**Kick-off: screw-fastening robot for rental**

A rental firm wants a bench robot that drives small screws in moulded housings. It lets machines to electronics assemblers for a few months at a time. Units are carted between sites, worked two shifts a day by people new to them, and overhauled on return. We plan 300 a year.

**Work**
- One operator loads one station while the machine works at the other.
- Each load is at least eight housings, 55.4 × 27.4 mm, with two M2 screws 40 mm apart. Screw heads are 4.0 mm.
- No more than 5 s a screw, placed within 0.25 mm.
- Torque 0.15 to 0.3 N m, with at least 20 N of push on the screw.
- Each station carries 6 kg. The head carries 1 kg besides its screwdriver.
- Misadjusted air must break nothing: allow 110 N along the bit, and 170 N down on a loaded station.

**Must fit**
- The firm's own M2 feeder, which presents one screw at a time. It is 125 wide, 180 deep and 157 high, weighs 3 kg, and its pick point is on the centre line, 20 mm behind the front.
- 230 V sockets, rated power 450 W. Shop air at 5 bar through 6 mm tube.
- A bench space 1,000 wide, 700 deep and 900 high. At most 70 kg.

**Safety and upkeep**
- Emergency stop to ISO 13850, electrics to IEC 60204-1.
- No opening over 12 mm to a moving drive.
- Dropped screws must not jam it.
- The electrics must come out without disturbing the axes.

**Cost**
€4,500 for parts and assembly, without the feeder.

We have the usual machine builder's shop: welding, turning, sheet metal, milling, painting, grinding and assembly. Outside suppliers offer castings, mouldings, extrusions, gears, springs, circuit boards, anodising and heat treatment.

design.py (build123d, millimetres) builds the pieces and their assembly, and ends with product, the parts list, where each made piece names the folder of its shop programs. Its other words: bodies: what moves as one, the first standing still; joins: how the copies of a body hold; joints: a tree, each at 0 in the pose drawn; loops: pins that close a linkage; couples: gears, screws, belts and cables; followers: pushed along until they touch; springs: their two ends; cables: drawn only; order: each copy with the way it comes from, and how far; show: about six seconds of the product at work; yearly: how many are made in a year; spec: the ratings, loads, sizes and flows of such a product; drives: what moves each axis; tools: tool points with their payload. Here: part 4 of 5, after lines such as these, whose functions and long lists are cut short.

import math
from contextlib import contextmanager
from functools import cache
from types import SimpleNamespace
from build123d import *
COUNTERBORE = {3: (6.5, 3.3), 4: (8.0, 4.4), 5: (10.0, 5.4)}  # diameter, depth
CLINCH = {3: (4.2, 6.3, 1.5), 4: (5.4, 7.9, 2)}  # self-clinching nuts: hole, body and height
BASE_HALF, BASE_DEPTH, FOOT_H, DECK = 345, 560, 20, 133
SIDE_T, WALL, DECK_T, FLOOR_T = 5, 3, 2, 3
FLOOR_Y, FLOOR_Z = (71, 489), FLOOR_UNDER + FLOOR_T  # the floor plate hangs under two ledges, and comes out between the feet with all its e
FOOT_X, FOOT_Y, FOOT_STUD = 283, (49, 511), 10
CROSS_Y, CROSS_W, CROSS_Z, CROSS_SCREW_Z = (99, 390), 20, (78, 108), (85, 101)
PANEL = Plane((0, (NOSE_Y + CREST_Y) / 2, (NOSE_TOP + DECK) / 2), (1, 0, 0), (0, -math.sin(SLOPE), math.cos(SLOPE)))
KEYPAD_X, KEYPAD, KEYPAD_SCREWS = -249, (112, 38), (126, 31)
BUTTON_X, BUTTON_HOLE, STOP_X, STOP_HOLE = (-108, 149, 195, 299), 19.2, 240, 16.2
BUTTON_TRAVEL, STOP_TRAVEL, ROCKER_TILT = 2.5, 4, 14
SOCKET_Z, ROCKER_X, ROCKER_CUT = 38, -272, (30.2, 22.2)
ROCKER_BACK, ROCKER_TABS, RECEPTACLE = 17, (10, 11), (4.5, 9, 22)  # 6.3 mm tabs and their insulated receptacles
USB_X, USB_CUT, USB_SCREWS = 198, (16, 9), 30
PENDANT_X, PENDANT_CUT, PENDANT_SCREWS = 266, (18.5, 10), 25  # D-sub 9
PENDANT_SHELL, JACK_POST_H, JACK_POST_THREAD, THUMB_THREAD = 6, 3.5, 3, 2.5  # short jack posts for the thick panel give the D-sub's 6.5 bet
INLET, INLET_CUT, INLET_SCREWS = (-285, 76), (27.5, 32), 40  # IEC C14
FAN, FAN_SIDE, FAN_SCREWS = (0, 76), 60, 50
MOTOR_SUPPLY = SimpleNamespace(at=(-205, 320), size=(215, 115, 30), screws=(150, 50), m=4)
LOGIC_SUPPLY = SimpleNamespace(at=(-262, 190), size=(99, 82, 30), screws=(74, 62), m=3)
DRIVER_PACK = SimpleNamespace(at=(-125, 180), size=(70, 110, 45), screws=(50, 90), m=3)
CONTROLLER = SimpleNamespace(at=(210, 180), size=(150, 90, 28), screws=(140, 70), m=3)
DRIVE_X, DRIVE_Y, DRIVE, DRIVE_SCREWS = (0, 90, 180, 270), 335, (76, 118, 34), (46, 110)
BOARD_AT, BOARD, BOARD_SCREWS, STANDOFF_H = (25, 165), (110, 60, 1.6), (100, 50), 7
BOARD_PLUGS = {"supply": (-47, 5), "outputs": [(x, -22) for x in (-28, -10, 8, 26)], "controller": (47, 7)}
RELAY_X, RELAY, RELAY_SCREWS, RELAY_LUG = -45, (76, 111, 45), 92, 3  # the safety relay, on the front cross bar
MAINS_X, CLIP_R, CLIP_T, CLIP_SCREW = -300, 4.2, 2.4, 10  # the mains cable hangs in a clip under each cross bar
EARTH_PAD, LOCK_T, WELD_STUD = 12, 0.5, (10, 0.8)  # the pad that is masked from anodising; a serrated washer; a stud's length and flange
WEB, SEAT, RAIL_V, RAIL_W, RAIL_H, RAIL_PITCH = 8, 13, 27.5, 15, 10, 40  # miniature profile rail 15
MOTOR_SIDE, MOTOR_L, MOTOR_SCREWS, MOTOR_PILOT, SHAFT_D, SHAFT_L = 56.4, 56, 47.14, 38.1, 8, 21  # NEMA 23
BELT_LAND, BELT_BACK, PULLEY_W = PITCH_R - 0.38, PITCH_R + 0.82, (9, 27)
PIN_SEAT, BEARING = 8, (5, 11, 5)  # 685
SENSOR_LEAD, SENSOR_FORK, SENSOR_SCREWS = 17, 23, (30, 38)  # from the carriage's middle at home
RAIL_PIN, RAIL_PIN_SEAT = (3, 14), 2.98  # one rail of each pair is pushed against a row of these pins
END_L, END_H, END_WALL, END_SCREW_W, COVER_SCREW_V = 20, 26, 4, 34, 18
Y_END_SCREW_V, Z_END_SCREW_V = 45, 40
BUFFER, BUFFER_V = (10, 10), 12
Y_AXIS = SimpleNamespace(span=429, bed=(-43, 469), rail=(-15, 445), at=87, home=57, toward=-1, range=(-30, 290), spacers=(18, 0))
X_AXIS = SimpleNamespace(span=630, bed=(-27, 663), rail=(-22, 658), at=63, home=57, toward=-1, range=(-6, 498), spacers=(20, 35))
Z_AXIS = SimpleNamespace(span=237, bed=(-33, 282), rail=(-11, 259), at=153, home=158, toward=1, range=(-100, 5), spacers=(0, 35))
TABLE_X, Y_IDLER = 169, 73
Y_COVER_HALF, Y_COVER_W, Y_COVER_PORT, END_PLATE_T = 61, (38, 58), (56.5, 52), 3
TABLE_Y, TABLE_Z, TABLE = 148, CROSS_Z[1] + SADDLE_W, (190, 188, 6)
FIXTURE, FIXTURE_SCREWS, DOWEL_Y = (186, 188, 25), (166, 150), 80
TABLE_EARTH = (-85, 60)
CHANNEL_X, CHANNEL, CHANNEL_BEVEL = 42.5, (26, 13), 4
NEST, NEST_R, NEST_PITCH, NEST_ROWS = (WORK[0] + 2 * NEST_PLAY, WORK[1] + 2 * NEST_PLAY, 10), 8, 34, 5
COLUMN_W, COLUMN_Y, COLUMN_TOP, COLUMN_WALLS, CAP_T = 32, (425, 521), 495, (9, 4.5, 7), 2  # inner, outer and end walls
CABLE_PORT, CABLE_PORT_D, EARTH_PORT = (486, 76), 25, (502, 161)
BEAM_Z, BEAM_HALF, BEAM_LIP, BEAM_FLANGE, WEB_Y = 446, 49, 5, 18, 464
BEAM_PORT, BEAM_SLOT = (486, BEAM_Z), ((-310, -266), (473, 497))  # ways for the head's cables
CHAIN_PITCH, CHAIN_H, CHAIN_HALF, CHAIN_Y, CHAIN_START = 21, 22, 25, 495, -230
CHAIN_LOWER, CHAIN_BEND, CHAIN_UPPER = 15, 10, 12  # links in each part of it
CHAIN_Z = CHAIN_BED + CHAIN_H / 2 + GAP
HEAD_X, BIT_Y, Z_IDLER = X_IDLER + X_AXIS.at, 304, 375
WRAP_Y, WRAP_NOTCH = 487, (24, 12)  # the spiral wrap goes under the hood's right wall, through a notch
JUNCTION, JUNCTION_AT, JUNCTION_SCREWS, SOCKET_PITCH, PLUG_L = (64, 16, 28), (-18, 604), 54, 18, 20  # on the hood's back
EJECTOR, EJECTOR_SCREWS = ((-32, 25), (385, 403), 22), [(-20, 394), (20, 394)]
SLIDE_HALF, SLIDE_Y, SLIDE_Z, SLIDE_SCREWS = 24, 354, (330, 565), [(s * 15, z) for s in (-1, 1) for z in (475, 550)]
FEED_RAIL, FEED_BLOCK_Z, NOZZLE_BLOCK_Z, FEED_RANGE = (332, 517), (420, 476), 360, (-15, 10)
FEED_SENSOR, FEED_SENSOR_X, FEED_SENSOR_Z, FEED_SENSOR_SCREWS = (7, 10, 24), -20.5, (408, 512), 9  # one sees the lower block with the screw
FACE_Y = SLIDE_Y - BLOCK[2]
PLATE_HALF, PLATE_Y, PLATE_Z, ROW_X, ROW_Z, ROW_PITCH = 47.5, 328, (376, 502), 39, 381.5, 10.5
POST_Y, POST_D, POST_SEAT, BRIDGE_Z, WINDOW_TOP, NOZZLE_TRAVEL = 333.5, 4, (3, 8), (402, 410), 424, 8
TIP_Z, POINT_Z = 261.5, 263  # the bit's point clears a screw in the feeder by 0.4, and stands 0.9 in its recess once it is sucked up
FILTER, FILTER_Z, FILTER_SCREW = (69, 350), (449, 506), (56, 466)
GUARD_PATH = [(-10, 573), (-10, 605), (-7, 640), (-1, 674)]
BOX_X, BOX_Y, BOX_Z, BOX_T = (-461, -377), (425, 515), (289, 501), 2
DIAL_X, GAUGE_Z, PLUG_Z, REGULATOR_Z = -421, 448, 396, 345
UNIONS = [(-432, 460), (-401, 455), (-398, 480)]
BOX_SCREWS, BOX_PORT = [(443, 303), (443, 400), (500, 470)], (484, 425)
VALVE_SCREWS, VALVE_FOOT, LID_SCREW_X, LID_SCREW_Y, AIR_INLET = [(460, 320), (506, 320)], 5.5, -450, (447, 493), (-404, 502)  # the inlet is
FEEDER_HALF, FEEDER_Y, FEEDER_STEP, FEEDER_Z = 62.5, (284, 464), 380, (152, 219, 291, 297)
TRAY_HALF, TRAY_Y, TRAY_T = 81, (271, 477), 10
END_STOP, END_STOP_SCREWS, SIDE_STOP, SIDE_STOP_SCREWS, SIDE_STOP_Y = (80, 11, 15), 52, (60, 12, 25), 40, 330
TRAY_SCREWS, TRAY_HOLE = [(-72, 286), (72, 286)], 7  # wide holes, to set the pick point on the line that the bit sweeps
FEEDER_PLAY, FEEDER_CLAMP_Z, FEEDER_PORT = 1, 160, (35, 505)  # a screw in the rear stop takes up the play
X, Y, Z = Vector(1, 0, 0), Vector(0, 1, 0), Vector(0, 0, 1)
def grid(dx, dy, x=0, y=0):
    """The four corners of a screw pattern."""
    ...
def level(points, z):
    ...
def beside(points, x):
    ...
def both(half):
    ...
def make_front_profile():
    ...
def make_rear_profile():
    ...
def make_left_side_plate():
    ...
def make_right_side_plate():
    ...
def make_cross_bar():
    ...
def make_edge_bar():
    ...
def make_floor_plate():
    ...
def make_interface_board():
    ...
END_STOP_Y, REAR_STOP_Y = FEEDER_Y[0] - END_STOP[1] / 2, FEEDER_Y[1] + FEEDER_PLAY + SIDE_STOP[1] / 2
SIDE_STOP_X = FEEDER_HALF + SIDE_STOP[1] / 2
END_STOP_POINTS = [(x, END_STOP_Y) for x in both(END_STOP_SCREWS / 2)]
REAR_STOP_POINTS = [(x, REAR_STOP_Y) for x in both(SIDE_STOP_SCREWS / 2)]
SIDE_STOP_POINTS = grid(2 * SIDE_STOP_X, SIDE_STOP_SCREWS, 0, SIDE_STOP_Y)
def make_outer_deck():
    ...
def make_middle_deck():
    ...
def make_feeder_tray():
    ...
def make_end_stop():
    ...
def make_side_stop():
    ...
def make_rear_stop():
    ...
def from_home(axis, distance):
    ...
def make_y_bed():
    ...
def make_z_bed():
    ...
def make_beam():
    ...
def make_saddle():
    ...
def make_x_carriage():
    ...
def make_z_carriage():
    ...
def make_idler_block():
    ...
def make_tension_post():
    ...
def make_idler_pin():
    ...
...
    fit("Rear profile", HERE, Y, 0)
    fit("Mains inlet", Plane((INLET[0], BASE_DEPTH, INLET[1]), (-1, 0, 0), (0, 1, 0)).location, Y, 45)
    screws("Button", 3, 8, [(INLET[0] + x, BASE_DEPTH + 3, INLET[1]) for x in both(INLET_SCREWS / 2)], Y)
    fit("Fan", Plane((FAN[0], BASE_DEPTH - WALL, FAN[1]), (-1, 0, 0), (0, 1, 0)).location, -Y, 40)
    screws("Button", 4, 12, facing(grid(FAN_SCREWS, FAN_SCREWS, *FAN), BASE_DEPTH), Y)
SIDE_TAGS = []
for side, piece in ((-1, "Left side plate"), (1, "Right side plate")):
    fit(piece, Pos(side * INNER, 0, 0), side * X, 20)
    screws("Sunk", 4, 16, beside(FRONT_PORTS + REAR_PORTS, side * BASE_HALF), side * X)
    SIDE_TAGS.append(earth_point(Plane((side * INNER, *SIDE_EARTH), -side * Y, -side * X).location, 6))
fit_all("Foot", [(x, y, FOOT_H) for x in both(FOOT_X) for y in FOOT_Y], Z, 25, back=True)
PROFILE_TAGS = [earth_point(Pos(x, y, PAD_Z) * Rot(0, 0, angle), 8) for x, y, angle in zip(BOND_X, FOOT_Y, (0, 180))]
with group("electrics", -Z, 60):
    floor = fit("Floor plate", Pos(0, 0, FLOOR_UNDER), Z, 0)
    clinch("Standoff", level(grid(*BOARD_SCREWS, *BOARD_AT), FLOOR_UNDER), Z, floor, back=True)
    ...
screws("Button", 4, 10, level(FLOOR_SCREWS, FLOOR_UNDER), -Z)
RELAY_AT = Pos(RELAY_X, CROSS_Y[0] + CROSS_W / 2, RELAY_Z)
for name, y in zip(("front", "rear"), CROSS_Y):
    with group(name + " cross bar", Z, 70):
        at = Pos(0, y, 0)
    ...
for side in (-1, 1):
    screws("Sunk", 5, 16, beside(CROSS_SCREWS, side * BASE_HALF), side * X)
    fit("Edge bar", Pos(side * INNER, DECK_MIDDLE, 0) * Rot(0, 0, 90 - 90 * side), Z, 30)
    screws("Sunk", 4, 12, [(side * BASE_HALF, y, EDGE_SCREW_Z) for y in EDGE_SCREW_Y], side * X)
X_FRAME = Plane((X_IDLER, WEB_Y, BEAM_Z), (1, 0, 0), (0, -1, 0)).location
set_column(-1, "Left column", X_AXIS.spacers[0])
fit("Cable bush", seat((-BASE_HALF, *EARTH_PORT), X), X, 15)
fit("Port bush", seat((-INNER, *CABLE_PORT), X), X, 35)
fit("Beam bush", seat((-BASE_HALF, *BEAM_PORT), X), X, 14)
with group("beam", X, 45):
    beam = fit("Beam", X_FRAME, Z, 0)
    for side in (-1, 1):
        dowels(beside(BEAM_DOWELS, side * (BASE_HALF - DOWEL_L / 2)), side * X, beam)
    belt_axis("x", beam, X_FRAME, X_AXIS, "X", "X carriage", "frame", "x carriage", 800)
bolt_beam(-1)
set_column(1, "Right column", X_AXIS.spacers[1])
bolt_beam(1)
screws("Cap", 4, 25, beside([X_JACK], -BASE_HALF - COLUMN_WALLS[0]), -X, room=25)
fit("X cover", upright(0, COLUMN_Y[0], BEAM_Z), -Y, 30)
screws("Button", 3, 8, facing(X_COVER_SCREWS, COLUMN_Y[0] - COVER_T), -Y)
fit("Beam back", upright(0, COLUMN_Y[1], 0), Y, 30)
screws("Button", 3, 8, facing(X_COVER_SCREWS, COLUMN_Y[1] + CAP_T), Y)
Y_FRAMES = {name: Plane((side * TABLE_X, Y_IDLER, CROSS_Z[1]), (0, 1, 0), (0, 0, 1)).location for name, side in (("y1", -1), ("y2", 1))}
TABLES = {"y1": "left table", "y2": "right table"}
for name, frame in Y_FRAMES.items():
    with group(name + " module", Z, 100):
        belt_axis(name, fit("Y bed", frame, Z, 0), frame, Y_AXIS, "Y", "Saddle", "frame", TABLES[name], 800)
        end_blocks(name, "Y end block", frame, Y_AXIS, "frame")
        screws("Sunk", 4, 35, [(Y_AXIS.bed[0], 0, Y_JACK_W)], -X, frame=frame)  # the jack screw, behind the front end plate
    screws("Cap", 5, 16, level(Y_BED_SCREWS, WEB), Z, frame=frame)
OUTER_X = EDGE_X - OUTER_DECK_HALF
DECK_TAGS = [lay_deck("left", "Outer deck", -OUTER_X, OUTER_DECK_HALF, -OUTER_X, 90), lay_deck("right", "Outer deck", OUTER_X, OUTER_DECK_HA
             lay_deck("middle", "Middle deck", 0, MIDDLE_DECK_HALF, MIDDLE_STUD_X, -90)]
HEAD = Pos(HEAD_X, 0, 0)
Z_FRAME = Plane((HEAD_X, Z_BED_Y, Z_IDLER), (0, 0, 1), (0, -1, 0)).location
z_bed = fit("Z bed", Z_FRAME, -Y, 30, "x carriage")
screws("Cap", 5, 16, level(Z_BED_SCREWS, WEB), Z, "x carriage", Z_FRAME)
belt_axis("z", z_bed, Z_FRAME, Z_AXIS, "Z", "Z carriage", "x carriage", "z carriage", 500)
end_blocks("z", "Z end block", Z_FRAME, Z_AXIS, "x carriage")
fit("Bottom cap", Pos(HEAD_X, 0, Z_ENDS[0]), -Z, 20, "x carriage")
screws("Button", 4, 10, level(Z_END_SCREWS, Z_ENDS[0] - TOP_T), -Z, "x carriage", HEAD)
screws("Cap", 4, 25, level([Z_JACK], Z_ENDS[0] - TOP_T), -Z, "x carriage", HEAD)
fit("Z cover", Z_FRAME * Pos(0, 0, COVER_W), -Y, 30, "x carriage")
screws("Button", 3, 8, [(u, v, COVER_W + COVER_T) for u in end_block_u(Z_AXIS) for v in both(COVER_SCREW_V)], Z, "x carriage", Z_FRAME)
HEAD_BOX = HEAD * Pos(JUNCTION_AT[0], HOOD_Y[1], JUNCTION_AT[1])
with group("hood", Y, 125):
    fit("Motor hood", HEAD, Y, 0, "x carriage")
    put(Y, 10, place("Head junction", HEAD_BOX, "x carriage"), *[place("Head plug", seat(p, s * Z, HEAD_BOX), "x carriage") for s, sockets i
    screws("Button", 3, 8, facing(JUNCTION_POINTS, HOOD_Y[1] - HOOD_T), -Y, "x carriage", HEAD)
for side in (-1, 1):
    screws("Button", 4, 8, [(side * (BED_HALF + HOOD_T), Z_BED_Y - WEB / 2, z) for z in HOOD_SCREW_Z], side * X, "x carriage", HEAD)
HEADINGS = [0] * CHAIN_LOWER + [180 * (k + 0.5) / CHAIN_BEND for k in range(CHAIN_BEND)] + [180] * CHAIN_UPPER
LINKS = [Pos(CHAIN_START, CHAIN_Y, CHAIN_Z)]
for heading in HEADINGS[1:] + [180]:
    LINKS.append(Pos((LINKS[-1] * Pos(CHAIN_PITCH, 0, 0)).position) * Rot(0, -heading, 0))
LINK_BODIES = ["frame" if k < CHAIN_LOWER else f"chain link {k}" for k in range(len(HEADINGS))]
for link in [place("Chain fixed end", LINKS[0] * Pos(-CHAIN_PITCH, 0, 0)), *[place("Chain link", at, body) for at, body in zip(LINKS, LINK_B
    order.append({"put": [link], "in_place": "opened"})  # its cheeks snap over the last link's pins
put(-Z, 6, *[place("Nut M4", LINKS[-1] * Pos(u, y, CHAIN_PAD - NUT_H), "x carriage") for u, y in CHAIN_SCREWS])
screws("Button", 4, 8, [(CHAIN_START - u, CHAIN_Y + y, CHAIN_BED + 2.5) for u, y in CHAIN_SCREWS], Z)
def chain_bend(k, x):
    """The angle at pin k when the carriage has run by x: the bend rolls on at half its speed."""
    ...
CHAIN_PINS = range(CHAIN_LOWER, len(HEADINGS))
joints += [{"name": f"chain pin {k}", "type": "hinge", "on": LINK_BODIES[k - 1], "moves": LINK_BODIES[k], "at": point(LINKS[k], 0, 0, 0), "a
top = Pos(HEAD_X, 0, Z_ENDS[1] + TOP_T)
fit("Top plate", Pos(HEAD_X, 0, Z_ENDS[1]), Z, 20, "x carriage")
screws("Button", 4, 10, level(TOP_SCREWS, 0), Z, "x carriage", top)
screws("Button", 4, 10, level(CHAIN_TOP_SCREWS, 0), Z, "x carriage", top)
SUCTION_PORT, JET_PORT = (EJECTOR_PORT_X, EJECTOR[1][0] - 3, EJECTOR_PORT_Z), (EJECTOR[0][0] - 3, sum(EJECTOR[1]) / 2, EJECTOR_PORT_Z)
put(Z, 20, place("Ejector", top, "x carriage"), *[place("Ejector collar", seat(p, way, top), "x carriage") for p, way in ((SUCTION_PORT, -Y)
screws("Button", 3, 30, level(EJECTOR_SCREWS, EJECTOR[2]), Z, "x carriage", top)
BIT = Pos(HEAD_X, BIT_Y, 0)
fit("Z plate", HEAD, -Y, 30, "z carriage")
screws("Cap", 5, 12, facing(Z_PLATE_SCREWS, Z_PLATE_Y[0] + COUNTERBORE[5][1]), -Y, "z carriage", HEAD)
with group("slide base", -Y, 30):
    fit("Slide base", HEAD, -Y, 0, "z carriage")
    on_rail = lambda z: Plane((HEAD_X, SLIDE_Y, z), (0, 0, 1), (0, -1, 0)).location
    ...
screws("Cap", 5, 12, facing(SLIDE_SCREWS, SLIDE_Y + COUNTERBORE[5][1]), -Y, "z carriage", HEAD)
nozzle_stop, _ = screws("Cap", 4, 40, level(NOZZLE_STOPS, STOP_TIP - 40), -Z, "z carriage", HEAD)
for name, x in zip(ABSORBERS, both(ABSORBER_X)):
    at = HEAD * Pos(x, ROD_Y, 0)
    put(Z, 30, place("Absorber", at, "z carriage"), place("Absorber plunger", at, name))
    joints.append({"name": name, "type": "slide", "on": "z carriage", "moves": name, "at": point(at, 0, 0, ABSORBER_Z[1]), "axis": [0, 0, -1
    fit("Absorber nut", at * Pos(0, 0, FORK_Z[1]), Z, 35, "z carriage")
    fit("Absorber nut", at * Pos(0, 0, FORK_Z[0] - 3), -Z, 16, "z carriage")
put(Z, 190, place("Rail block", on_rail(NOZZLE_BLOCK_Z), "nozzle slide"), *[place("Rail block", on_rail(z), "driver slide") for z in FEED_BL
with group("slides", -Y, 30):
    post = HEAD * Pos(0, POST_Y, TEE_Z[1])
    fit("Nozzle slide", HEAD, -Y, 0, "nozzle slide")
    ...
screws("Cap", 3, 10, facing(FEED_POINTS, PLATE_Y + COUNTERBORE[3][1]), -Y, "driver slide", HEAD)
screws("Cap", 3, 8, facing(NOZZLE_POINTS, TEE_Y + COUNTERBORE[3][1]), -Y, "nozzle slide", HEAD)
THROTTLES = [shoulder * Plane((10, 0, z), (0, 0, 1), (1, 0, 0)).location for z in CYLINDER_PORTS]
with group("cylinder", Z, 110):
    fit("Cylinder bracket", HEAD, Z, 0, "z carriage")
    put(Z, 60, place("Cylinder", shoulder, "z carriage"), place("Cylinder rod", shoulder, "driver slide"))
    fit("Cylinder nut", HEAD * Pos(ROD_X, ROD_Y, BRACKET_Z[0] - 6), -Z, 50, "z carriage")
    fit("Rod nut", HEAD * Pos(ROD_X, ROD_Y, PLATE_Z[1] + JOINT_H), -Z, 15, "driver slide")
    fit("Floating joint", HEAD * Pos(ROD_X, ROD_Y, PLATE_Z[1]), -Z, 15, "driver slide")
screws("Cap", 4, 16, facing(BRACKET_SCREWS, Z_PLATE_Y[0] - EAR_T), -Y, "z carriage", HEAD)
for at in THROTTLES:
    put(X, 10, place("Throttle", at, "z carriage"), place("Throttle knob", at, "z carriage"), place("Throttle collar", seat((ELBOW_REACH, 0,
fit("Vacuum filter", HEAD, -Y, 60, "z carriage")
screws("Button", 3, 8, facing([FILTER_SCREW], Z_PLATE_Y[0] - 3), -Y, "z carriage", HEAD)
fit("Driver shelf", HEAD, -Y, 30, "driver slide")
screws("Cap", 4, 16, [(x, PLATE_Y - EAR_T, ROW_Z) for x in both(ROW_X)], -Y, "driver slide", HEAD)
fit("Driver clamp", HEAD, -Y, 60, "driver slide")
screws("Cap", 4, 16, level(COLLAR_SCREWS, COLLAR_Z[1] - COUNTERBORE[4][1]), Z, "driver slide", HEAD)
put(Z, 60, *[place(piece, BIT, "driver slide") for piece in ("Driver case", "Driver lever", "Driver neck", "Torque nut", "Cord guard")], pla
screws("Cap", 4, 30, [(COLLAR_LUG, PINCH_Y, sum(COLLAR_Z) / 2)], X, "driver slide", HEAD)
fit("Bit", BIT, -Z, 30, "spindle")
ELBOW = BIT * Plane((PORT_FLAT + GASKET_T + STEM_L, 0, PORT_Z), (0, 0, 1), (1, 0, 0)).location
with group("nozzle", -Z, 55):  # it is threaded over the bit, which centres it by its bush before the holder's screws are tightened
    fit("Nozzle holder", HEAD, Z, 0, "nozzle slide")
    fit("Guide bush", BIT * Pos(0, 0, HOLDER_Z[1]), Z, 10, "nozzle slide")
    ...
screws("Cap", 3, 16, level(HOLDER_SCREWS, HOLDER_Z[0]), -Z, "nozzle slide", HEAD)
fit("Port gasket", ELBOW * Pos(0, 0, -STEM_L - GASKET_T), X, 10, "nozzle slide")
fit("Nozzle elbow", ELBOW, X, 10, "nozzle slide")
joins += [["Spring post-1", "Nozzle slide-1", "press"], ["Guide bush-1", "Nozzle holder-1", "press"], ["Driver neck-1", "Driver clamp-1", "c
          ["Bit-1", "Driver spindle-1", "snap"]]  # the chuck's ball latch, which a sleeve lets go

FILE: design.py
joints += [{"name": "feed", "type": "slide", "on": "z carriage", "moves": "driver slide", "at": point(HEAD, 0, FACE_Y, FEED_BLOCK_Z[0]), "axis": [0, 0, -1], "range": list(FEED_RANGE)},
           {"name": "nozzle", "type": "slide", "on": "driver slide", "moves": "nozzle slide", "at": point(HEAD, 0, FACE_Y, NOZZLE_BLOCK_Z), "axis": [0, 0, 1], "range": [0, NOZZLE_TRAVEL]},
           {"name": "spindle", "type": "hinge", "on": "driver slide", "moves": "spindle", "at": point(BIT, 0, 0, PLATE_Z[0]), "axis": [0, 0, -1]}]
drives += [{"joint": "feed", "by": ["Cylinder-1", "Cylinder rod-1"], "rated": 60, "peak": 100, "speed": 200},  # it pulls 60 N at 3.5 bar, and pushes 30 N as set, 100 N at 5 bar; it only runs from end to end, or onto the screw
           {"joint": "spindle", "by": ["Driver case-1", "Driver spindle-1"], "rated": 0.4, "peak": 1.0, "speed": 6000}]

# ---- Air box
fit("Air box", HERE, -X, 30)
screws("Button", 4, 8, beside(BOX_SCREWS, BOX_X[1] - BOX_T), -X)
fit("Box bush", seat((BOX_X[1] - BOX_T, *BOX_PORT), -X), -X, 15)
fit("Regulator", upright(DIAL_X, BOX_Y[0], REGULATOR_Z), Y, 130)
put(Y, 70, *[place(piece) for piece in ("Valve block", "Thrust regulator", "Pressure switch")])
screws("Button", 3, 12, beside(VALVE_SCREWS, BOX_X[1] - BOX_T - VALVE_FOOT), -X)
panel_part("Gauge", upright(DIAL_X, BOX_Y[0], GAUGE_Z), "Gauge ring", BOX_T, 5, ("Gauge dial", HERE), ("Gauge needle", HERE))
fit("Hole plug", upright(DIAL_X, BOX_Y[0], PLUG_Z), -Y, 10)
fit("Regulator nut", upright(DIAL_X, BOX_Y[0], REGULATOR_Z), -Y, 40)
for x, y in [*UNIONS, AIR_INLET]:
    panel_part("Union", Pos(x, y, BOX_Z[1]), "Union nut", BOX_T, 3, ("Union collar", Pos(0, 0, 9)))
with group("air box lid", -X, 90):
    lid = fit("Air box lid", HERE, -X, 0)
    for z, way in zip(BOX_Z, (Z, -Z)):
        clinch("Clinch nut M3", [Vector(LID_SCREW_X, y, z) + way * 2 * BOX_T for y in LID_SCREW_Y], way, lid)
for z, way in zip(BOX_Z, (-Z, Z)):
    screws("Button", 3, 6, [(LID_SCREW_X, y, z) for y in LID_SCREW_Y], way)
joins += [["Hole plug-1", "Air box-1", "snap"],
          ["Gauge dial-1", "Gauge-1", "press"], ["Gauge needle-1", "Gauge dial-1", "press"]]

# ---- Tables and feeder
fit("Grommet", Pos(*FEEDER_PORT, DECK - DECK_T), Z, 10)
for name, frame in Y_FRAMES.items():
    fit("Y cover", frame, Z, 40)
    for u, angle in zip(Y_AXIS.bed, (0, 180)):
        at = frame * Pos(u, 0, 0) * Rot(0, 0, angle)
        fit("End plate", at, Z, 40)
        screws("Button", 4, 10, [(-END_PLATE_T, v, END_SCREW_W) for v in both(Y_END_SCREW_V)], -X, frame=at)
        screws("Button", 3, 10, [(-END_PLATE_T, v, Y_COVER_PORT[1]) for v in both(Y_COVER_PORT[0])], -X, frame=at)
    table, body = Pos(frame.position.X, TABLE_Y, TABLE_Z), TABLES[name]
    with group(body, Z, 20):  # the dowels are pressed on the bench, flush with the underside
        dowels([(0, y, 0) for y in both(DOWEL_Y)], Z, fit("Table plate", table, Z, 0, body), body, table)
        if body == "left table":
            TABLE_TAG = earth_point(table * Pos(*TABLE_EARTH, 0) * Rot(180, 0, -150), 6, body)
    screws("Sunk", 5, 16, level(SADDLE_POINTS, TABLE[2]), Z, body, table)
    fixture = table * Pos(0, 0, TABLE[2])
    fit("Fixture", fixture, Z, 30, body)
    screws("Cap", 5, 25, level(grid(*FIXTURE_SCREWS), FIXTURE[2] - COUNTERBORE[5][1]), Z, body, fixture)
joins += [[work, "Fixture-2", "rests"] for work in fit_all("Workpiece", level(NEST_POINTS, FIXTURE[2] - NEST[2]), Z, 20, body, fixture)]

fit("Feeder tray", Pos(0, 0, DECK), Z, 20)
fit_all("Wide washer", level(TRAY_SCREWS, DECK + TRAY_T), Z, 5)
screws("Button", 4, 16, level(TRAY_SCREWS, DECK + TRAY_T + 1.6), Z)
put(Z, 20, place("End stop", Pos(0, END_STOP_Y, DECK + TRAY_T)), place("Rear stop", Pos(0, REAR_STOP_Y, DECK + TRAY_T)), place("Side stop", Pos(-SIDE_STOP_X, SIDE_STOP_Y, DECK + TRAY_T) * Rot(0, 0, 90)))
screws("Cap", 4, 20, level(END_STOP_POINTS, DECK + TRAY_T + END_STOP[2]), Z)
screws("Cap", 4, 30, level(REAR_STOP_POINTS + SIDE_STOP_POINTS[:2], DECK + TRAY_T + SIDE_STOP[2]), Z)
counter = upright(33, FEEDER_STEP, 267.5)
put(Z, 40, place("Feeder"), *[place("Feeder cheek", Pos(x, 0, 0)) for x in (-FEEDER_HALF, FEEDER_HALF - 3)], place("Feeder lid"), place("Feeder track"),
    *[place("Feeder foot", Pos(x, y, DECK + TRAY_T)) for x, y in grid(100, 150, 0, sum(FEEDER_Y) / 2)],
    place("Feeder counter", counter), place("Feeder display", counter * Pos(0, 8, 0.6)), *[place("Feeder key", counter * Pos(x, -10, 0.6)) for x in (-15, -2, 14)], place("Feeder lens", counter * Pos(6, -10, 0.6)),
    *[place("Feeder sensor", Pos(x, BIT_Y, FEEDER_Z[1])) for x in both(27)])
fit("Side stop", Pos(SIDE_STOP_X, SIDE_STOP_Y, DECK + TRAY_T) * Rot(0, 0, 90), [[2, 0, 0], [0, 0, 40]], None)
screws("Cap", 4, 30, level(SIDE_STOP_POINTS[2:], DECK + TRAY_T + SIDE_STOP[2]), Z)
screws("Set", 5, 12, [(0, FEEDER_Y[1] + 12, FEEDER_CLAMP_Z)], Y)
fit("Pendant plug", upright(PENDANT_X, -JACK_POST_H, SOCKET_Z), -Y, 15)


# ================================================================ Cables and tubes
# Rails:   230 V 4 A: fused inlet -> power switch -> logic supply, and on through the safety relay's delayed contacts to the motor supply and the driver pack.
#          36 V 9.7 A: motor supply, which limits its own current -> four stepper drives (2 A each), by 2 x 1.5 mm2.   30 V 2 A: driver pack -> driver.
#          24 V 2.2 A: logic supply -> controller -> keypad, buttons, sensors, fan, feeder and safety relay; its instant contact -> interface board (0.5 A).
# Earth:   inlet -> its own stud on the floor plate; from two more studs a lead runs to each profile, each side plate, each deck and the left table.
#          On anodised pieces the tag lies on a serrated washer, and pad and thread are masked. The decks' screws, in bare threads, bond Y beds and edge bars.
# Motors:  drive 1 -> Y1, drive 2 -> Y2, drive 3 -> X, drive 4 -> Z, by 4 x 0.75 mm2 at 2.8 A to each motor's plug; step and direction come from the controller.
# Outputs: 1 and 2 -> cylinder and ejector valves, 3 -> Z brake, 4 -> the driver pack's start input.
# Inputs:  four home sensors, two feed sensors (lifted; screw seated), the pressure switch, the ejector's vacuum switch, the driver pack's clutch output,
#          four buttons and the feeder's ready signal go to the controller. No axis moves without air, nor X or Y with the driver down.
# Head:    brake, Z sensor, vacuum switch and feed sensors plug into the junction on the hood, and share one 12-core trunk; the cord unplugs at the driver.
# Stop:    each of the stop button's NC contacts is one channel of the safety relay. At once the board loses its 24 V: the brake closes (50 ms), the cylinder
#          lifts, the driver stops, and the controller, told by a second contact, brakes the axes (0.2 s). After 0.3 s the delayed contacts take the mains
#          off the drives' supply and the driver pack. Only the reset button closes the relay again, and not if one of its contacts has welded.
# Air:     inlet -> regulator (3.5 bar) and gauge -> valves -> cylinder (two tubes) and ejector; the ejector sucks through the filter from the nozzle.
#          The thrust regulator gives the down stroke 1.5 bar: 30 N, and 12 N of weight, less 18 N for springs and seals, put 24 N on the screw.

cables = []
LEFT = (-1, 0, 0)


def run(d, corners, body="frame"):
    """Points along straight runs, with bends of a little over three diameters."""
    corners = [Vector(c) for c in corners]
    ways = [(b - a).normalized() for a, b in zip(corners, corners[1:])]
    points = [(corners[0], ways[0])]
    for corner, a, b in zip(corners[1:], ways, ways[1:]):
        back = 3.4 * d * math.tan(math.radians(a.get_angle(b)) / 2)
        points += [(corner - a * back, a), (corner + b * back, b)]
    points.append((corners[-1], ways[-1]))
    return [[body, list(p), list(way)] for k, (p, way) in enumerate(points) if k == 0 or (p - points[k - 1][0]).dot(way) > 0.5]


def via(body, at, way):
    return [[body, list(at), list(Vector(way).normalized())]]


def cable(d, *parts, finish="black rubber"):
    cables.append({"d": d, "finish": finish, "through": [p for part in parts for p in part]})


def wire(d, *corners, finish="grey rubber"):
    cable(d, run(d, corners), finish=finish)


def in_chain(lane, links=len(HEADINGS)):
    picks = [0, CHAIN_LOWER - 1, *range(CHAIN_LOWER, links)]
    return [[LINK_BODIES[k], point(LINKS[k], CHAIN_PITCH / 2, lane - CHAIN_Y, 0), list(turn(LINKS[k], X))] for k in picks]


def up_the_column(start, dy, dz, x=-363):
    """From a run behind the drives, through the left column's lower port."""
    y, z = CABLE_PORT[0] + dy, CABLE_PORT[1] + dz
    return [*start, (-305, start[-1][1], z), (-305, y, z), (x, y, z)]


LOW, BOARD_TOP = FLOOR_Z + 17, FLOOR_Z + STANDOFF_H + BOARD[2]
DRIVE_FRONT, DRIVE_BACK = DRIVE_Y - DRIVE[1] / 2 + 2, DRIVE_Y + DRIVE[1] / 2 - 2
CONTROL_FRONT, CONTROL_BACK = (CONTROLLER.at[1] + s * (CONTROLLER.size[1] / 2 + 10) for s in (-1, 1))
MOTOR_END, LOGIC_END, PACK_END = (unit.at[0] + unit.size[0] / 2 for unit in (MOTOR_SUPPLY, LOGIC_SUPPLY, DRIVER_PACK))


def to_tag(tag, lead):
    """The last two corners of a lead that runs straight into a tag's barrel."""
    return [point(tag, TAG_MOUTH[0] + u, *TAG_MOUTH[1:]) for u in (lead, -5)]


def off_board(plug, z):
    x, y = BOARD_AT[0] + plug[0], BOARD_AT[1] + plug[1]
    return [(x, y, BOARD_TOP), (x, y, z)]


def to_controller(x):
    return [(x, 92, LOW), (x, CONTROL_FRONT, LOW)]


def behind_panel(x, depth):
    return [tuple(PANEL.from_local_coords((x, 0, -z))) for z in (depth, 78)]


def at_relay(side, row, x):
    """The last two corners of a lead to the safety relay: mains on its left, 24 V on its right."""
    end = point(RELAY_AT, side * RELAY[0] / 2, RELAY[1] - 20, 7 * row - 17.5)
    return [(x, *end[1:]), end]


def earth(*corners):
    wire(2.5, *corners, finish="green rubber")


# ---- Protective earth
earth((INLET[0] + 8, BASE_DEPTH - 40, INLET[1] + 8), (INLET[0] + 8, 505, INLET[1] + 8), (-262, 475, 48), *to_tag(EARTH_TAG, 25))
earth(*to_tag(SIDE_TAGS[0], 33)[::-1], *to_tag(LEFT_BONDS[0], 25))
earth(*to_tag(PROFILE_TAGS[1], 12)[::-1], (-249, 509, 52), (-225, 470, 52), *to_tag(LEFT_BONDS[1], 20))
earth(*to_tag(DECK_TAGS[0], 15)[::-1], (-250, 355, 68), (-195, 400, 66), *to_tag(LEFT_BONDS[3], 25))
earth(*to_tag(SIDE_TAGS[1], 100)[::-1], (300, 241, 66), (140, 241, 66), *to_tag(RIGHT_BONDS[0], 20))
earth(*to_tag(PROFILE_TAGS[0], 12)[::-1], (89, 51, 66), (89, 130, 60), *to_tag(RIGHT_BONDS[1], 25))
earth(*to_tag(DECK_TAGS[2], 15)[::-1], *to_tag(RIGHT_BONDS[2], 20))
earth(*to_tag(DECK_TAGS[1], 15)[::-1], (OUTER_X, 250, 90), (128, 150, 90), *to_tag(RIGHT_BONDS[3], 20))

# ---- Mains and supplies
TABS_END, MAINS_Z, TERMINAL_Z = ROCKER_BACK + RECEPTACLE[2], CROSS_Z[0] - CLIP_R, FLOOR_Z + 18
LOWER_TABS, UPPER_TABS = (SOCKET_Z + z for z in both(ROCKER_TABS[1] / 2))
wire(6, (INLET[0], BASE_DEPTH - 40, 63), (INLET[0], 445, 63), (MAINS_X, 412, MAINS_Z), (MAINS_X, 78, MAINS_Z), (ROCKER_X, 52, UPPER_TABS), (ROCKER_X, TABS_END, UPPER_TABS), finish="black rubber")
wire(6, (ROCKER_X, TABS_END, LOWER_TABS), (ROCKER_X, 47, LOWER_TABS), (ROCKER_X + 10, 78, 53), (-186, 115, 50), (-186, 208, 42), (LOGIC_END, 208, 42), finish="black rubber")
corner, end = at_relay(-1, 1, LOGIC_END - 8)
wire(6, (*corner[:2], TERMINAL_Z), corner, end, finish="black rubber")
corner, end = at_relay(-1, 3, MOTOR_END - 8)
wire(6, end, corner, (corner[0], 285, corner[2]), (corner[0], 285, TERMINAL_Z), finish="black rubber")
wire(4, (MOTOR_END, 270, 40), (-68, 270, 40), (-68, 222, 40), (PACK_END, 222, 40), finish="black rubber")
wire(3, *off_board(BOARD_PLUGS["supply"], 64), (14, 172, 64), *at_relay(1, 0, 14), finish="red rubber")
wire(3, (169, CONTROL_BACK, LOW), (169, 250, LOW), (169, 250, 82), (40, 240, 82), *at_relay(1, 1, 30))  # the relay's supply, and its contact for the controller
wire(3, (LOGIC_END, 165, 40), (-198, 165, 40), (-198, 86, 40), (163, 86, LOW), (163, CONTROL_FRONT, LOW), finish="red rubber")
wire(3, *off_board(BOARD_PLUGS["controller"], 62), (120, 248, 62), (163, 256, LOW), (163, CONTROL_BACK, LOW))
wire(3, *off_board(BOARD_PLUGS["outputs"][3], 66), (PACK_END - 8, 150, 66), (PACK_END - 8, 150, TERMINAL_Z))
wire(3, (PACK_END - 8, 135, TERMINAL_Z), (PACK_END - 8, 135, 68), (-60, 75, 68), (235, 75, LOW), (235, CONTROL_FRONT, LOW))  # the clutch's signal
for k, x in enumerate(DRIVE_X):
    wire(3.5, (MOTOR_END - 8, 360 - 8 * k, TERMINAL_Z), (MOTOR_END - 8, 360 - 8 * k, 70), (x - 10, 360 - 8 * k, 70), (x - 10, 410, 70), (x - 10, 410, LOW), (x - 10, DRIVE_BACK, LOW), finish="red rubber")
    wire(3, (175 + 15 * k, CONTROL_BACK, LOW), (175 + 15 * k, 247 + 3 * k, LOW), (x, 266, LOW), (x, DRIVE_FRONT, LOW))

# ---- Panel, fan, feeder and the Y axes
for x, pole in zip(BUTTON_X, (180, 195, 205, 255)):
    wire(3, *behind_panel(x, 30), *to_controller(pole))
wire(3, *behind_panel(KEYPAD_X + 30, WALL + 10), *to_controller(173))
for row, x in ((2, STOP_X - 3), (3, STOP_X + 3), (4, BUTTON_X[1] - 4)):  # the stop's two channels, and the reset button's second contact
    wire(3, *behind_panel(x, 30), (20 + 4 * row, 75, 72), (20 + 4 * row, 125, 72), *at_relay(1, row, 20 + 4 * row), finish="yellow rubber")
for x, pole in ((USB_X, 225), (PENDANT_X, 245)):
    wire(3, (x, WALL + 20, SOCKET_Z), (x, 50, SOCKET_Z), *to_controller(pole))
for x, pole in zip(both(TABLE_X), (187, 215)):
    y = Y_IDLER + from_home(Y_AXIS, SENSOR_LEAD)
    wire(2.5, (x, y, CROSS_Z[1] + WEB), (x, y, 66), (x, 70, 66), *to_controller(pole))
BETWEEN_DRIVES = lambda pole, x, y: [(pole, CONTROL_BACK, LOW), (pole, 252, LOW), (x, 268, LOW), (x, y, LOW)]
for k, finish in enumerate(("red rubber", "black rubber")):
    wire(1.6, *BETWEEN_DRIVES(225 + 5 * k, 220 + 2 * k, 449 + 2 * k), (FAN[0] + 20 + 2 * k, 449 + 2 * k, 50), (FAN[0] + 20 + 2 * k, BASE_DEPTH - WALL - 25, FAN[1] - 23), finish=finish)
wire(4, *BETWEEN_DRIVES(240, 227, 458), (FEEDER_PORT[0], 458, 66), (*FEEDER_PORT, 66), (*FEEDER_PORT, 180), (FEEDER_PORT[0], FEEDER_Y[1], 180), finish="black rubber")
for x, frame in zip(DRIVE_X, Y_FRAMES.values()):
    plug = Vector(point(frame * Pos(Y_AXIS.span, 0, 0), *MOTOR_PLUG))
    wire(5, (x + 8, DRIVE_BACK, LOW), (x + 8, 422, LOW), (plug.X, 432, plug.Z), plug, finish="black rubber")

# ---- The coiled earth lead of the left table
COIL = [via("left table", (-TABLE_X - TABLE[0] / 2 - 30 - 2 * k, 238 + 6 * math.cos(k * math.pi / 2), 165 + 6 * math.sin(k * math.pi / 2)), (-0.2, -math.sin(k * math.pi / 2), math.cos(k * math.pi / 2))) for k in range(17)]
cable(2.5, run(2.5, to_tag(TABLE_TAG, 4)[::-1], "left table"), *COIL, via("left table", (-322, 262, 158), (0.3, 1, -1)), via("frame", (-305, 400, DECK + 4), Y),
      via("frame", (-BASE_HALF + 8, *EARTH_PORT), LEFT), run(2.5, [(-BASE_HALF, *EARTH_PORT), (-362, *EARTH_PORT), (-362, CABLE_PORT[0] + 5, CABLE_PORT[1] - 6), (-305, CABLE_PORT[0] + 5, CABLE_PORT[1] - 6),
                                                                   *to_tag(LEFT_BONDS[2], 25)]), finish="#7fae2e plastic")

# ---- Up the left column to the beam, the air box and the head
LANES = {"cord": 480, "z motor": 486.5, "trunk": 492.5, "jet": 498.5, "upper": 505, "lower": 511.5}
plug = point(X_FRAME * Pos(X_AXIS.span, 0, 0), *MOTOR_PLUG)
wire(5, *up_the_column([(DRIVE_X[2] + 8, DRIVE_BACK, LOW), (DRIVE_X[2] + 8, 438, LOW)], 0, -7, -360), (-360, BEAM_PORT[0], BEAM_Z - 2), (-250, BEAM_PORT[0], BEAM_Z - 7), (-100, plug[1], BEAM_Z), plug, finish="black rubber")
sensor = point(X_FRAME, from_home(X_AXIS, SENSOR_LEAD), 0, WEB)
wire(2.5, *up_the_column(BETWEEN_DRIVES(250, 232, 444), 5, 6, -360), (-360, BEAM_PORT[0] + 5, BEAM_Z + 6), (-320, BEAM_PORT[0] + 5, BEAM_Z + 6), (sensor[0], BEAM_PORT[0] + 5, BEAM_Z), sensor)
for output, side, coil in ((0, 1, 499), (1, -1, 472)):  # one lead for each valve
    y, z = BOX_PORT[0] + 1.3 * side, BOX_PORT[1] + 0.8
    wire(2.5, *up_the_column([*off_board(BOARD_PLUGS["outputs"][output], 60), (-53 - 2 * side, 240, 64), (-53 - 2 * side, 428 - 1.5 * side, 64)], y - CABLE_PORT[0], 6, -359),
         (-359, y, z), (-420, y, z), (-420, coil, 380), (-420, coil, 308), (VALVE_FACE, coil, 308))
y, z = BOX_PORT[0], BOX_PORT[1] - 1.5
wire(2.5, *up_the_column(BETWEEN_DRIVES(245, 321, 458), y - CABLE_PORT[0], 8.5, -362), (-362, y, z), (VALVE_FACE - 6, y, z), (VALVE_FACE - 6, AIR_SWITCH_AT[0], 390),
     (VALVE_FACE - 6, AIR_SWITCH_AT[0], AIR_SWITCH_AT[1] + 6))  # to the pressure switch


def to_chain(d, lane, start):
    y = LANES[lane]
    return run(d, [*up_the_column(start, y - CABLE_PORT[0], 0, -365), (-365, y, BEAM_Z), (-290, y, BEAM_Z), (-290, y, CHAIN_Z), (CHAIN_START - 20, y, CHAIN_Z)])


def under_the_hood(d, lane, start):
    """Through the chain, and down from its end in the spiral wrap."""
    y = LANES[lane]
    return [*to_chain(d, lane, start), *in_chain(y, len(HEADINGS) - 2), *via("x carriage", (CHAIN_END_X + 21, y, HANG - 10), (-1, 0, -1.2)), *via("x carriage", (HEAD_X + 60, y - 3, 582), (-1, -0.1, -1))]


def head_plug(side, k, lead=0):
    """A point on the lead of one of the junction's plugs."""
    return Vector(point(HEAD_BOX, *JUNCTION_SOCKETS[side][k])) + Z * side * (PLUG_L + lead)


HANG = CHAIN_Z + CHAIN_RISE
plug = Vector(point(Z_FRAME * Pos(Z_AXIS.span, 0, 0), *MOTOR_PLUG))
cable(6, under_the_hood(6, "z motor", [(DRIVE_X[3] + 8, DRIVE_BACK, LOW), (DRIVE_X[3] + 8, 445, LOW)]),
      via("x carriage", (HEAD_X + 24, plug.Y + 8, 550), (-1, -0.3, 0)), via("x carriage", plug - Z * 2, Z), via("x carriage", plug, Z))
cable(5, under_the_hood(5, "trunk", BETWEEN_DRIVES(257, 315, 452)), via("x carriage", (HEAD_X + 20, 510, 546), (-1, 1, 0)), via("x carriage", head_plug(-1, 2, 2), Z), via("x carriage", head_plug(-1, 2), Z))

cable(13, via("x carriage", (CHAIN_END_X + 21, 490, HANG - 10), (-1, 0, -1.2)), via("x carriage", (HEAD_X + 60, WRAP_Y, 582), (-1, -0.1, -1)), via("x carriage", (HEAD_X + 45, 485, 568), (-1, -0.15, -0.9)))  # their spiral wrap
wire(2.5, *off_board(BOARD_PLUGS["outputs"][2], 69), (252, 248, 69), (252, 248, LOW), (252, CONTROL_BACK, LOW))  # the brake's cores join the trunk at its terminals
brake, sensor = Vector(point(Z_FRAME, Z_AXIS.span - 24, 0, -MOTOR_L - 17)), Vector(point(Z_FRAME, from_home(Z_AXIS, SENSOR_LEAD), 0, WEB))
cable(2.5, run(2.5, [brake, brake - Z * 32, head_plug(-1, 1, 14), head_plug(-1, 1)], "x carriage"))
cable(2.5, run(2.5, [sensor, sensor + Y * 25, head_plug(-1, 0, 20), head_plug(-1, 0)], "x carriage"))
cable(2.5, run(2.5, [point(top, 0, EJECTOR[1][1], 10), head_plug(1, 2, 35), head_plug(1, 2)], "x carriage"))  # the vacuum switch

TIES = [("x carriage", Plane((HEAD_X - 105, 440, 706), (-1, 0, 0), (-0.2, -0.5, 1))), ("z carriage", Plane((HEAD_X - 66, 402, 772), (-1, 0, 1), (1, -0.6, 0.75))),
        ("z carriage", Plane((HEAD_X - 4, 372, 781), (0, 0, 1), (1, -0.5, -0.15)))]
TIE_R = 7.5
for body, tie in TIES:  # nylon ties round the bundle, each with its tail
    loop = [(Vector(TIE_R, 0, 0).rotate(Axis.Z, a), Y.rotate(Axis.Z, a)) for a in range(0, 361, 60)] + [(Vector(TIE_R, 7, 0), Y)]
    cable(2, *[via(body, tie.from_local_coords(at), tie.from_local_coords(way) - tie.origin) for at, way in loop], finish="white plastic")


def over_the_head(lane, angle):
    """Out of the hood's left side and up over the head; the angle is its place in the tied bundle."""
    spot = Vector(3.5, 0, 0).rotate(Axis.Z, angle)
    return [*via("x carriage", (HEAD_X + 50, lane, HANG + 1), LEFT), *via("x carriage", (HEAD_X, lane, HANG + 6), LEFT), *via("x carriage", (HEAD_X - 52, lane, HANG + 8), (-1, 0, 0.12)),
            *[p for body, tie in TIES for p in via(body, tie.from_local_coords(spot), tie.z_dir)]]


cable(6, to_chain(6, "cord", [(PACK_END, 200, 40), (-62, 200, 40), (-62, 434, 50)]), in_chain(LANES["cord"]), over_the_head(LANES["cord"], 180),
      via("z carriage", (HEAD_X + 32, 328, 741), (0, -0.5, -1)), via("driver slide", (HEAD_X + 10, BIT_Y + 2, 700), (-0.7, -0.15, -1)), via("driver slide", point(BIT, GUARD_PATH[-1][0], 0, GUARD_PATH[-1][1]), (-0.2, 0, -1)))
for k, (z, angle) in enumerate(zip(FEED_SENSOR_Z, (120, 240))):  # the feed sensors' leads follow the cord, and go down behind the driver
    end = Vector(HEAD_X + FEED_SENSOR_X, SLIDE_Y - FEED_SENSOR[1] / 2, z + FEED_SENSOR[2] / 2)
    past_the_upper = [] if k else [via("z carriage", (end.X - 6, end.Y, FEED_SENSOR_Z[1] + dz), -Z) for dz in (20, -15)]
    cable(2.5, via("x carriage", head_plug(1, k), Z), via("x carriage", head_plug(1, k, 14), Z), via("x carriage", (HEAD_X - 62, 524, 674 + 3 * k), (-1, -0.6, -0.1)), via("x carriage", (HEAD_X - 92, 470, 672 + 3 * k), (-0.4, -1, 0.4)),
          *[via(body, tie.from_local_coords(Vector(5, 0, 0).rotate(Axis.Z, angle)), tie.z_dir) for body, tie in TIES],
          via("z carriage", (HEAD_X + 29, 340 + 3 * k, 741), (0, -0.2, -1)), via("z carriage", (HEAD_X + 3, 344 + 3 * k, 710), (-0.8, 0, -1)), via("z carriage", (HEAD_X - 14, 346 + 3 * k, 655), (-0.15, 0, -1)),
          *past_the_upper, via("z carriage", end + Z * 8, -Z), via("z carriage", end, -Z))


def from_air_box(lane, union, outlet):
    (x, y), to = UNIONS[union], LANES[lane]
    return [*via("frame", (VALVE_X, VALVE_OUTLETS[outlet], VALVE_Z[1] + 4), Z), *via("frame", (x, y, BOX_Z[1] - 20), Z), *via("frame", (x, y, BOX_Z[1] + 12), Z), *via("frame", (x + 62, (y + to) / 2 + 10, 564), (1, 0.25, 0)),
            *via("frame", (CHAIN_START - 30, to, CHAIN_Z + 1), (1, 0, -0.1)), *in_chain(to)]


def into(at, body="z carriage"):
    """Down into an elbow's mouth."""
    return via(body, point(at, ELBOW_REACH + 8, 0, ELBOW_H), -Z) + via(body, point(at, ELBOW_REACH - 6, 0, ELBOW_H), -Z)


TUBE = "#d9dde0 plastic"
jet = Vector(point(top, *JET_PORT))
cable(6, from_air_box("jet", 0, 0), over_the_head(LANES["jet"], 0)[:2], via("x carriage", (HEAD_X - 54, LANES["jet"], HANG + 4), LEFT), via("x carriage", (HEAD_X - 80, 470, 652), (0, -1, 0.2)), via("x carriage", (HEAD_X - 68, 418, 668), (0.15, -1, 0.2)),
      via("x carriage", jet - X * 5, X), via("x carriage", jet + X * 6, X), finish=TUBE)
cable(6, from_air_box("upper", 1, 1), over_the_head(LANES["upper"], 60), into(THROTTLES[1]), finish=TUBE)
cable(6, from_air_box("lower", 2, 2), over_the_head(LANES["lower"], -60), via("z carriage", (HEAD_X + 75, 345, 705), (0, -0.1, -1)), into(THROTTLES[0]), finish=TUBE)
suction = Vector(point(top, *SUCTION_PORT))
cable(6, via("x carriage", suction + Y * 6, -Y), via("x carriage", suction - Y * 5, -Y), via("x carriage", (HEAD_X + 10, 325, 678), (0.6, -1, -0.15)), via("z carriage", (HEAD_X + 60, 255, 626), (0.6, -0.3, -1)),  # its bow gives Z its 100
      via("z carriage", (HEAD_X + 84, 285, 566), (0, 1, -0.6)), via("z carriage", point(HEAD, *FILTER, FILTER_Z[1] + 5), -Z), via("z carriage", point(HEAD, *FILTER, FILTER_Z[1] - 6), -Z), finish=TUBE)
cable(6, via("z carriage", point(HEAD, *FILTER, FILTER_Z[0] + 6), -Z), via("z carriage", point(HEAD, *FILTER, FILTER_Z[0] - 5), -Z), via("z carriage", (HEAD_X + 60, 318, 400), (-0.35, -0.5, -1)),
      via("nozzle slide", (HEAD_X + 33, BIT_Y, 350), (-0.6, 0, -1)), into(ELBOW, "nozzle slide"), finish=TUBE)
wire(6, (*AIR_INLET, BOX_Z[1] - 4), (*AIR_INLET, 460), (DIAL_X - 13, AIR_INLET[1], 415), (DIAL_X - 13, AIR_INLET[1], REGULATOR_Z - 12), (DIAL_X - 13, BOX_Y[0] + 36, REGULATOR_Z - 12), finish=TUBE)
wire(6, (DIAL_X - 13, BOX_Y[0] + 36, REGULATOR_Z + 10), (DIAL_X - 13, 485, REGULATOR_Z + 10), (-412, 485, REGULATOR_Z + 10), finish=TUBE)
wire(4, (DIAL_X, BOX_Y[0] + 15, REGULATOR_Z + 20), (DIAL_X, BOX_Y[0] + 15, GAUGE_Z - 20), finish=TUBE)



def travel(start, end, seconds, **others):
    """An X move, with the chain rolling link by link; the others run from their first to their second value meanwhile."""
    count = math.ceil(abs(end - start) / CHAIN_PITCH)
    share = [(k + 1) / count for k in range(count)]
    return [{"move": {"x": (x := start + (end - start) * s), **{name: a + (b - a) * s for name, (a, b) in others.items()}, **{f"chain pin {k}": chain_bend(k, x) - chain_bend(k, 0) for k in CHAIN_PINS[1:-1]}},
             "seconds": seconds / count, "steady": True} for s in share]


PICK, HOLE, ROW = -HEAD_X, TABLE_X + CHANNEL_X + WORK_HOLE_X - HEAD_X, BIT_Y - TABLE_Y
LIFTED, SEATED = FEED_RANGE[0], 8  # the cylinder drawn in, and stopped by the driven screw with 2 to spare
PICK_Z, DRIVE_Z, OVER_Z = FEEDER_Z[1] + 5.5 - TIP_Z + LIFTED, -55, -30  # the nozzle just over the escapement, over the work, and on its way between them
show = [{"move": {"start right": BUTTON_TRAVEL}, "seconds": 0.15}, {"move": {"start right": 0, "feed": LIFTED}, "seconds": 0.2},
        *travel(0, PICK, 0.9, y2=(0, ROW)),
        {"move": {"z": PICK_Z, "spindle": 360}, "seconds": 0.45}, {"move": {"z": OVER_Z}, "seconds": 0.25},
        *travel(PICK, HOLE, 0.6),
        {"move": {"z": DRIVE_Z}, "seconds": 0.3}, {"move": {"feed": SEATED, "spindle": 3960}, "seconds": 0.9}, {"move": {"z": OVER_Z, "feed": LIFTED}, "seconds": 0.35},
        *travel(HOLE, PICK, 0.6, y1=(0, ROW + 2 * NEST_PITCH)),
        {"move": {"z": PICK_Z, "spindle": 4320}, "seconds": 0.3}, {"move": {"z": 0}, "seconds": 0.4},
        *travel(PICK, 0, 0.9, y2=(ROW, 0))]

if __name__ == "__main__":
    assembly = Compound(children=[
        *[at * make_front_profile() for at in places["Front profile"]],  # Front profile
        *[at * make_rear_profile() for at in places["Rear profile"]],  # Rear profile
        *[at * make_left_side_plate() for at in places["Left side plate"]],  # Left side plate
        *[at * make_right_side_plate() for at in places["Right side plate"]],  # Right side plate
        *[at * make_floor_plate() for at in places["Floor plate"]],  # Floor plate
        *[at * make_interface_board() for at in places["Interface board"]],  # Interface board
        *[at * make_cross_bar() for at in places["Cross bar"]],  # Cross bar
        *[at * make_edge_bar() for at in places["Edge bar"]],  # Edge bar
        *[at * make_left_column() for at in places["Left column"]],  # Left column
        *[at * make_right_column() for at in places["Right column"]],  # Right column
        *[at * make_y_bed() for at in places["Y bed"]],  # Y bed
        *[at * make_idler_block() for at in places["Idler block"]],  # Idler block
        *[at * make_idler_pin() for at in places["Idler pin"]],  # Idler pin
        *[at * make_saddle() for at in places["Saddle"]],  # Saddle
        *[at * make_belt_clamp() for at in places["Belt clamp"]],  # Belt clamp
        *[at * make_y_end_block() for at in places["Y end block"]],  # Y end block
        *[at * make_outer_deck() for at in places["Outer deck"]],  # Outer deck
        *[at * make_middle_deck() for at in places["Middle deck"]],  # Middle deck
        *[at * make_beam() for at in places["Beam"]],  # Beam
        *[at * make_x_carriage() for at in places["X carriage"]],  # X carriage
        *[at * make_column_cap() for at in places["Column cap"]],  # Column cap
        *[at * make_x_cover() for at in places["X cover"]],  # X cover
        *[at * make_beam_back() for at in places["Beam back"]],  # Beam back
        *[at * make_z_bed() for at in places["Z bed"]],  # Z bed
        *[at * make_z_carriage() for at in places["Z carriage"]],  # Z carriage
        *[at * make_z_end_block() for at in places["Z end block"]],  # Z end block
        *[at * make_z_cover() for at in places["Z cover"]],  # Z cover
        *[at * make_bottom_cap() for at in places["Bottom cap"]],  # Bottom cap
        *[at * make_motor_hood() for at in places["Motor hood"]],  # Motor hood
        *[at * make_top_plate() for at in places["Top plate"]],  # Top plate
        *[at * make_z_plate() for at in places["Z plate"]],  # Z plate
        *[at * make_slide_base() for at in places["Slide base"]],  # Slide base
        *[at * make_stop_fork() for at in places["Stop fork"]],  # Stop fork
        *[at * make_nozzle_slide() for at in places["Nozzle slide"]],  # Nozzle slide
        *[at * make_spring_post() for at in places["Spring post"]],  # Spring post
        *[at * make_nozzle_spring() for at in places["Nozzle spring"]],  # Nozzle spring
        *[at * make_driver_plate() for at in places["Driver plate"]],  # Driver plate
        *[at * make_cylinder_bracket() for at in places["Cylinder bracket"]],  # Cylinder bracket
        *[at * make_driver_shelf() for at in places["Driver shelf"]],  # Driver shelf
        *[at * make_driver_clamp() for at in places["Driver clamp"]],  # Driver clamp
        *[at * make_nozzle_holder() for at in places["Nozzle holder"]],  # Nozzle holder
        *[at * make_nozzle_body() for at in places["Nozzle body"]],  # Nozzle body
        *[at * make_nozzle_tip() for at in places["Nozzle tip"]],  # Nozzle tip
        *[at * make_air_box() for at in places["Air box"]],  # Air box
        *[at * make_air_box_lid() for at in places["Air box lid"]],  # Air box lid
        *[at * make_y_cover() for at in places["Y cover"]],  # Y cover
        *[at * make_end_plate() for at in places["End plate"]],  # End plate
        *[at * make_table_plate() for at in places["Table plate"]],  # Table plate
        *[at * make_fixture() for at in places["Fixture"]],  # Fixture
        *[at * make_feeder_tray() for at in places["Feeder tray"]],  # Feeder tray
        *[at * make_end_stop() for at in places["End stop"]],  # End stop
        *[at * make_side_stop() for at in places["Side stop"]],  # Side stop
        *[at * make_rear_stop() for at in places["Rear stop"]],  # Rear stop
        *[at * make_tension_post() for at in places["Tension post"]],  # Tension post
        *[at * make_belt_jaw() for at in places["Belt jaw"]],  # Belt jaw
        *[at * make_keypad() for at in places["Keypad"]],  # Keypad
        *[at * make_pad(31, 13, 0.5) for at in places["Keypad display"]],  # Keypad display
        *[at * make_pad(11, 8.5, 0.9) for at in places["Jog key"]],  # Jog key
        *[at * make_pad(10, 8.5, 0.9) for at in places["Program key"]],  # Program key
        *[at * make_lens(3) for at in places["Keypad lens"]],  # Keypad lens
        *[at * make_push_button() for at in places["Push button"]],  # Push button
        *[at * make_button_cap() for at in places["Push button cap"]],  # Push button cap
        *[at * make_nut(19, 22, 3) for at in places["Button nut"]],  # Button nut
        *[at * make_stop_body() for at in places["Stop button"]],  # Stop button
        *[at * make_stop_head() for at in places["Stop button head"]],  # Stop button head
        *[at * make_ring(16, 20, 4) for at in places["Stop button nut"]],  # Stop button nut
        *[at * make_rocker_housing() for at in places["Power switch"]],  # Power switch
        *[at * make_rocker() for at in places["Power switch rocker"]],  # Power switch rocker
        *[at * make_usb_socket() for at in places["USB socket"]],  # USB socket
        *[at * make_pendant_socket() for at in places["Pendant socket"]],  # Pendant socket
        *[at * make_jack_post() for at in places["Jack post"]],  # Jack post
        *[at * make_mains_inlet() for at in places["Mains inlet"]],  # Mains inlet
        *[at * make_fan() for at in places["Fan"]],  # Fan
        *[at * make_rubber_foot(40, FOOT_H, 8, FOOT_STUD) for at in places["Foot"]],  # Foot
        *[at * make_ring(3, CLINCH[3][0], FLOOR_T + STANDOFF_H) for at in places["Standoff"]],  # Standoff
        *[at * make_clinch_stud() for at in places["Earth stud"]],  # Earth stud
        *[at * make_motor_supply() for at in places["Motor supply"]],  # Motor supply
        *[at * make_logic_supply() for at in places["Logic supply"]],  # Logic supply
        *[at * make_driver_pack() for at in places["Driver pack"]],  # Driver pack
        *[at * make_stepper_drive() for at in places["Stepper drive"]],  # Stepper drive
        *[at * make_terminal_plug(6) for at in places["Drive plug"]],  # Drive plug
        *[at * make_controller() for at in places["Controller"]],  # Controller
        *[at * make_terminal_plug(20) for at in places["Controller plug"]],  # Controller plug
        *[at * make_safety_relay() for at in places["Safety relay"]],  # Safety relay
        *[at * make_receptacle() for at in places["Receptacle"]],  # Receptacle
        *[at * make_cable_clip() for at in places["Cable clip"]],  # Cable clip
        *[at * make_weld_stud() for at in places["Deck stud"]],  # Deck stud
        *[at * make_earth_tag() for at in places["Earth tag"]],  # Earth tag
        *[at * make_ring(4.3, 8, LOCK_T) for at in places["Lock washer"]],  # Lock washer
        *[at * make_nut(4, 7, NUT_H) for at in places["Nut M4"]],  # Nut M4
        *[at * make_spacer(18) for at in places["Spacer 18"]],  # Spacer 18
        *[at * make_rubber_foot(*BUFFER, 4, 10) for at in places["Buffer"]],  # Buffer
        *[at * make_spacer(35) for at in places["Spacer 35"]],  # Spacer 35
        *[at * make_bush(4, 10, COLUMN_WALLS[0], 5) for at in places["Cable bush"]],  # Cable bush
        *[at * make_bush(22, CABLE_PORT_D, SIDE_T + COLUMN_WALLS[0], 2) for at in places["Port bush"]],  # Port bush
        *[at * make_rail(Y_AXIS.rail[1] - Y_AXIS.rail[0]) for at in places["Y rail"]],  # Y rail
        *[at * make_rail_block() for at in places["Rail block"]],  # Rail block
        *[at * make_motor() for at in places["Motor"]],  # Motor
        *[at * make_motor_rotor() for at in places["Motor rotor"]],  # Motor rotor
        *[at * make_drive_pulley() for at in places["Drive pulley"]],  # Drive pulley
        *[at * make_ring(4.3, 8, 0.5) for at in places["Small washer"]],  # Small washer
        *[at * make_dowel(*RAIL_PIN) for at in places["Rail pin"]],  # Rail pin
        *[at * make_ring(5.1, 6.5, PULLEY_W[1] - PULLEY_W[0] - 2 * BEARING[2]) for at in places["Bearing spacer"]],  # Bearing spacer
        *[at * make_idler_pulley() for at in places["Idler pulley"]],  # Idler pulley
        *[at * make_ring(BEARING[0], 6.9, BEARING[2]) for at in places["Idler bearing inner ring"]],  # Idler bearing inner ring
        *[at * make_ring(7, BEARING[1], BEARING[2]) for at in places["Idler bearing outer ring"]],  # Idler bearing outer ring
        *[at * make_e_clip(4, 9, 0.7) for at in places["Idler clip"]],  # Idler clip
        *[at * make_belt(Y_AXIS.span) for at in places["Y belt"]],  # Y belt
        *[at * make_home_sensor() for at in places["Home sensor"]],  # Home sensor
        *[at * make_feed_sensor() for at in places["Feed sensor"]],  # Feed sensor
        *[at * make_head_junction() for at in places["Head junction"]],  # Head junction
        *[at * make_head_plug() for at in places["Head plug"]],  # Head plug
        *[at * make_spacer(20) for at in places["Spacer 20"]],  # Spacer 20
        *[at * make_clinch_nut(4) for at in places["Clinch nut M4"]],  # Clinch nut M4
        *[at * make_rail(X_AXIS.rail[1] - X_AXIS.rail[0]) for at in places["X rail"]],  # X rail
        *[at * make_belt(X_AXIS.span) for at in places["X belt"]],  # X belt
        *[at * make_bush(22, CABLE_PORT_D, COLUMN_WALLS[0], 2) for at in places["Beam bush"]],  # Beam bush
        *[at * make_rail(Z_AXIS.rail[1] - Z_AXIS.rail[0]) for at in places["Z rail"]],  # Z rail
        *[at * make_motor() for at in places["Z motor"]],  # Z motor
        *[at * make_motor_rotor() for at in places["Z motor rotor"]],  # Z motor rotor
        *[at * make_brake() for at in places["Z motor brake"]],  # Z motor brake
        *[at * make_belt(Z_AXIS.span) for at in places["Z belt"]],  # Z belt
        *[at * make_chain_fixed_end() for at in places["Chain fixed end"]],  # Chain fixed end
        *[at * make_chain_link() for at in places["Chain link"]],  # Chain link
        *[at * make_chain_moving_end() for at in places["Chain moving end"]],  # Chain moving end
        *[at * make_ejector() for at in places["Ejector"]],  # Ejector
        *[at * make_collar() for at in places["Ejector collar"]],  # Ejector collar
        *[at * make_rail(FEED_RAIL[1] - FEED_RAIL[0]) for at in places["Feed rail"]],  # Feed rail

        *[at * make_absorber() for at in places["Absorber"]],  # Absorber
        *[at * make_absorber_plunger() for at in places["Absorber plunger"]],  # Absorber plunger
        *[at * make_nut(8, 11, 3) for at in places["Absorber nut"]],  # Absorber nut
        *[at * make_e_clip(3.2, 7, 0.6) for at in places["Post clip"]],  # Post clip
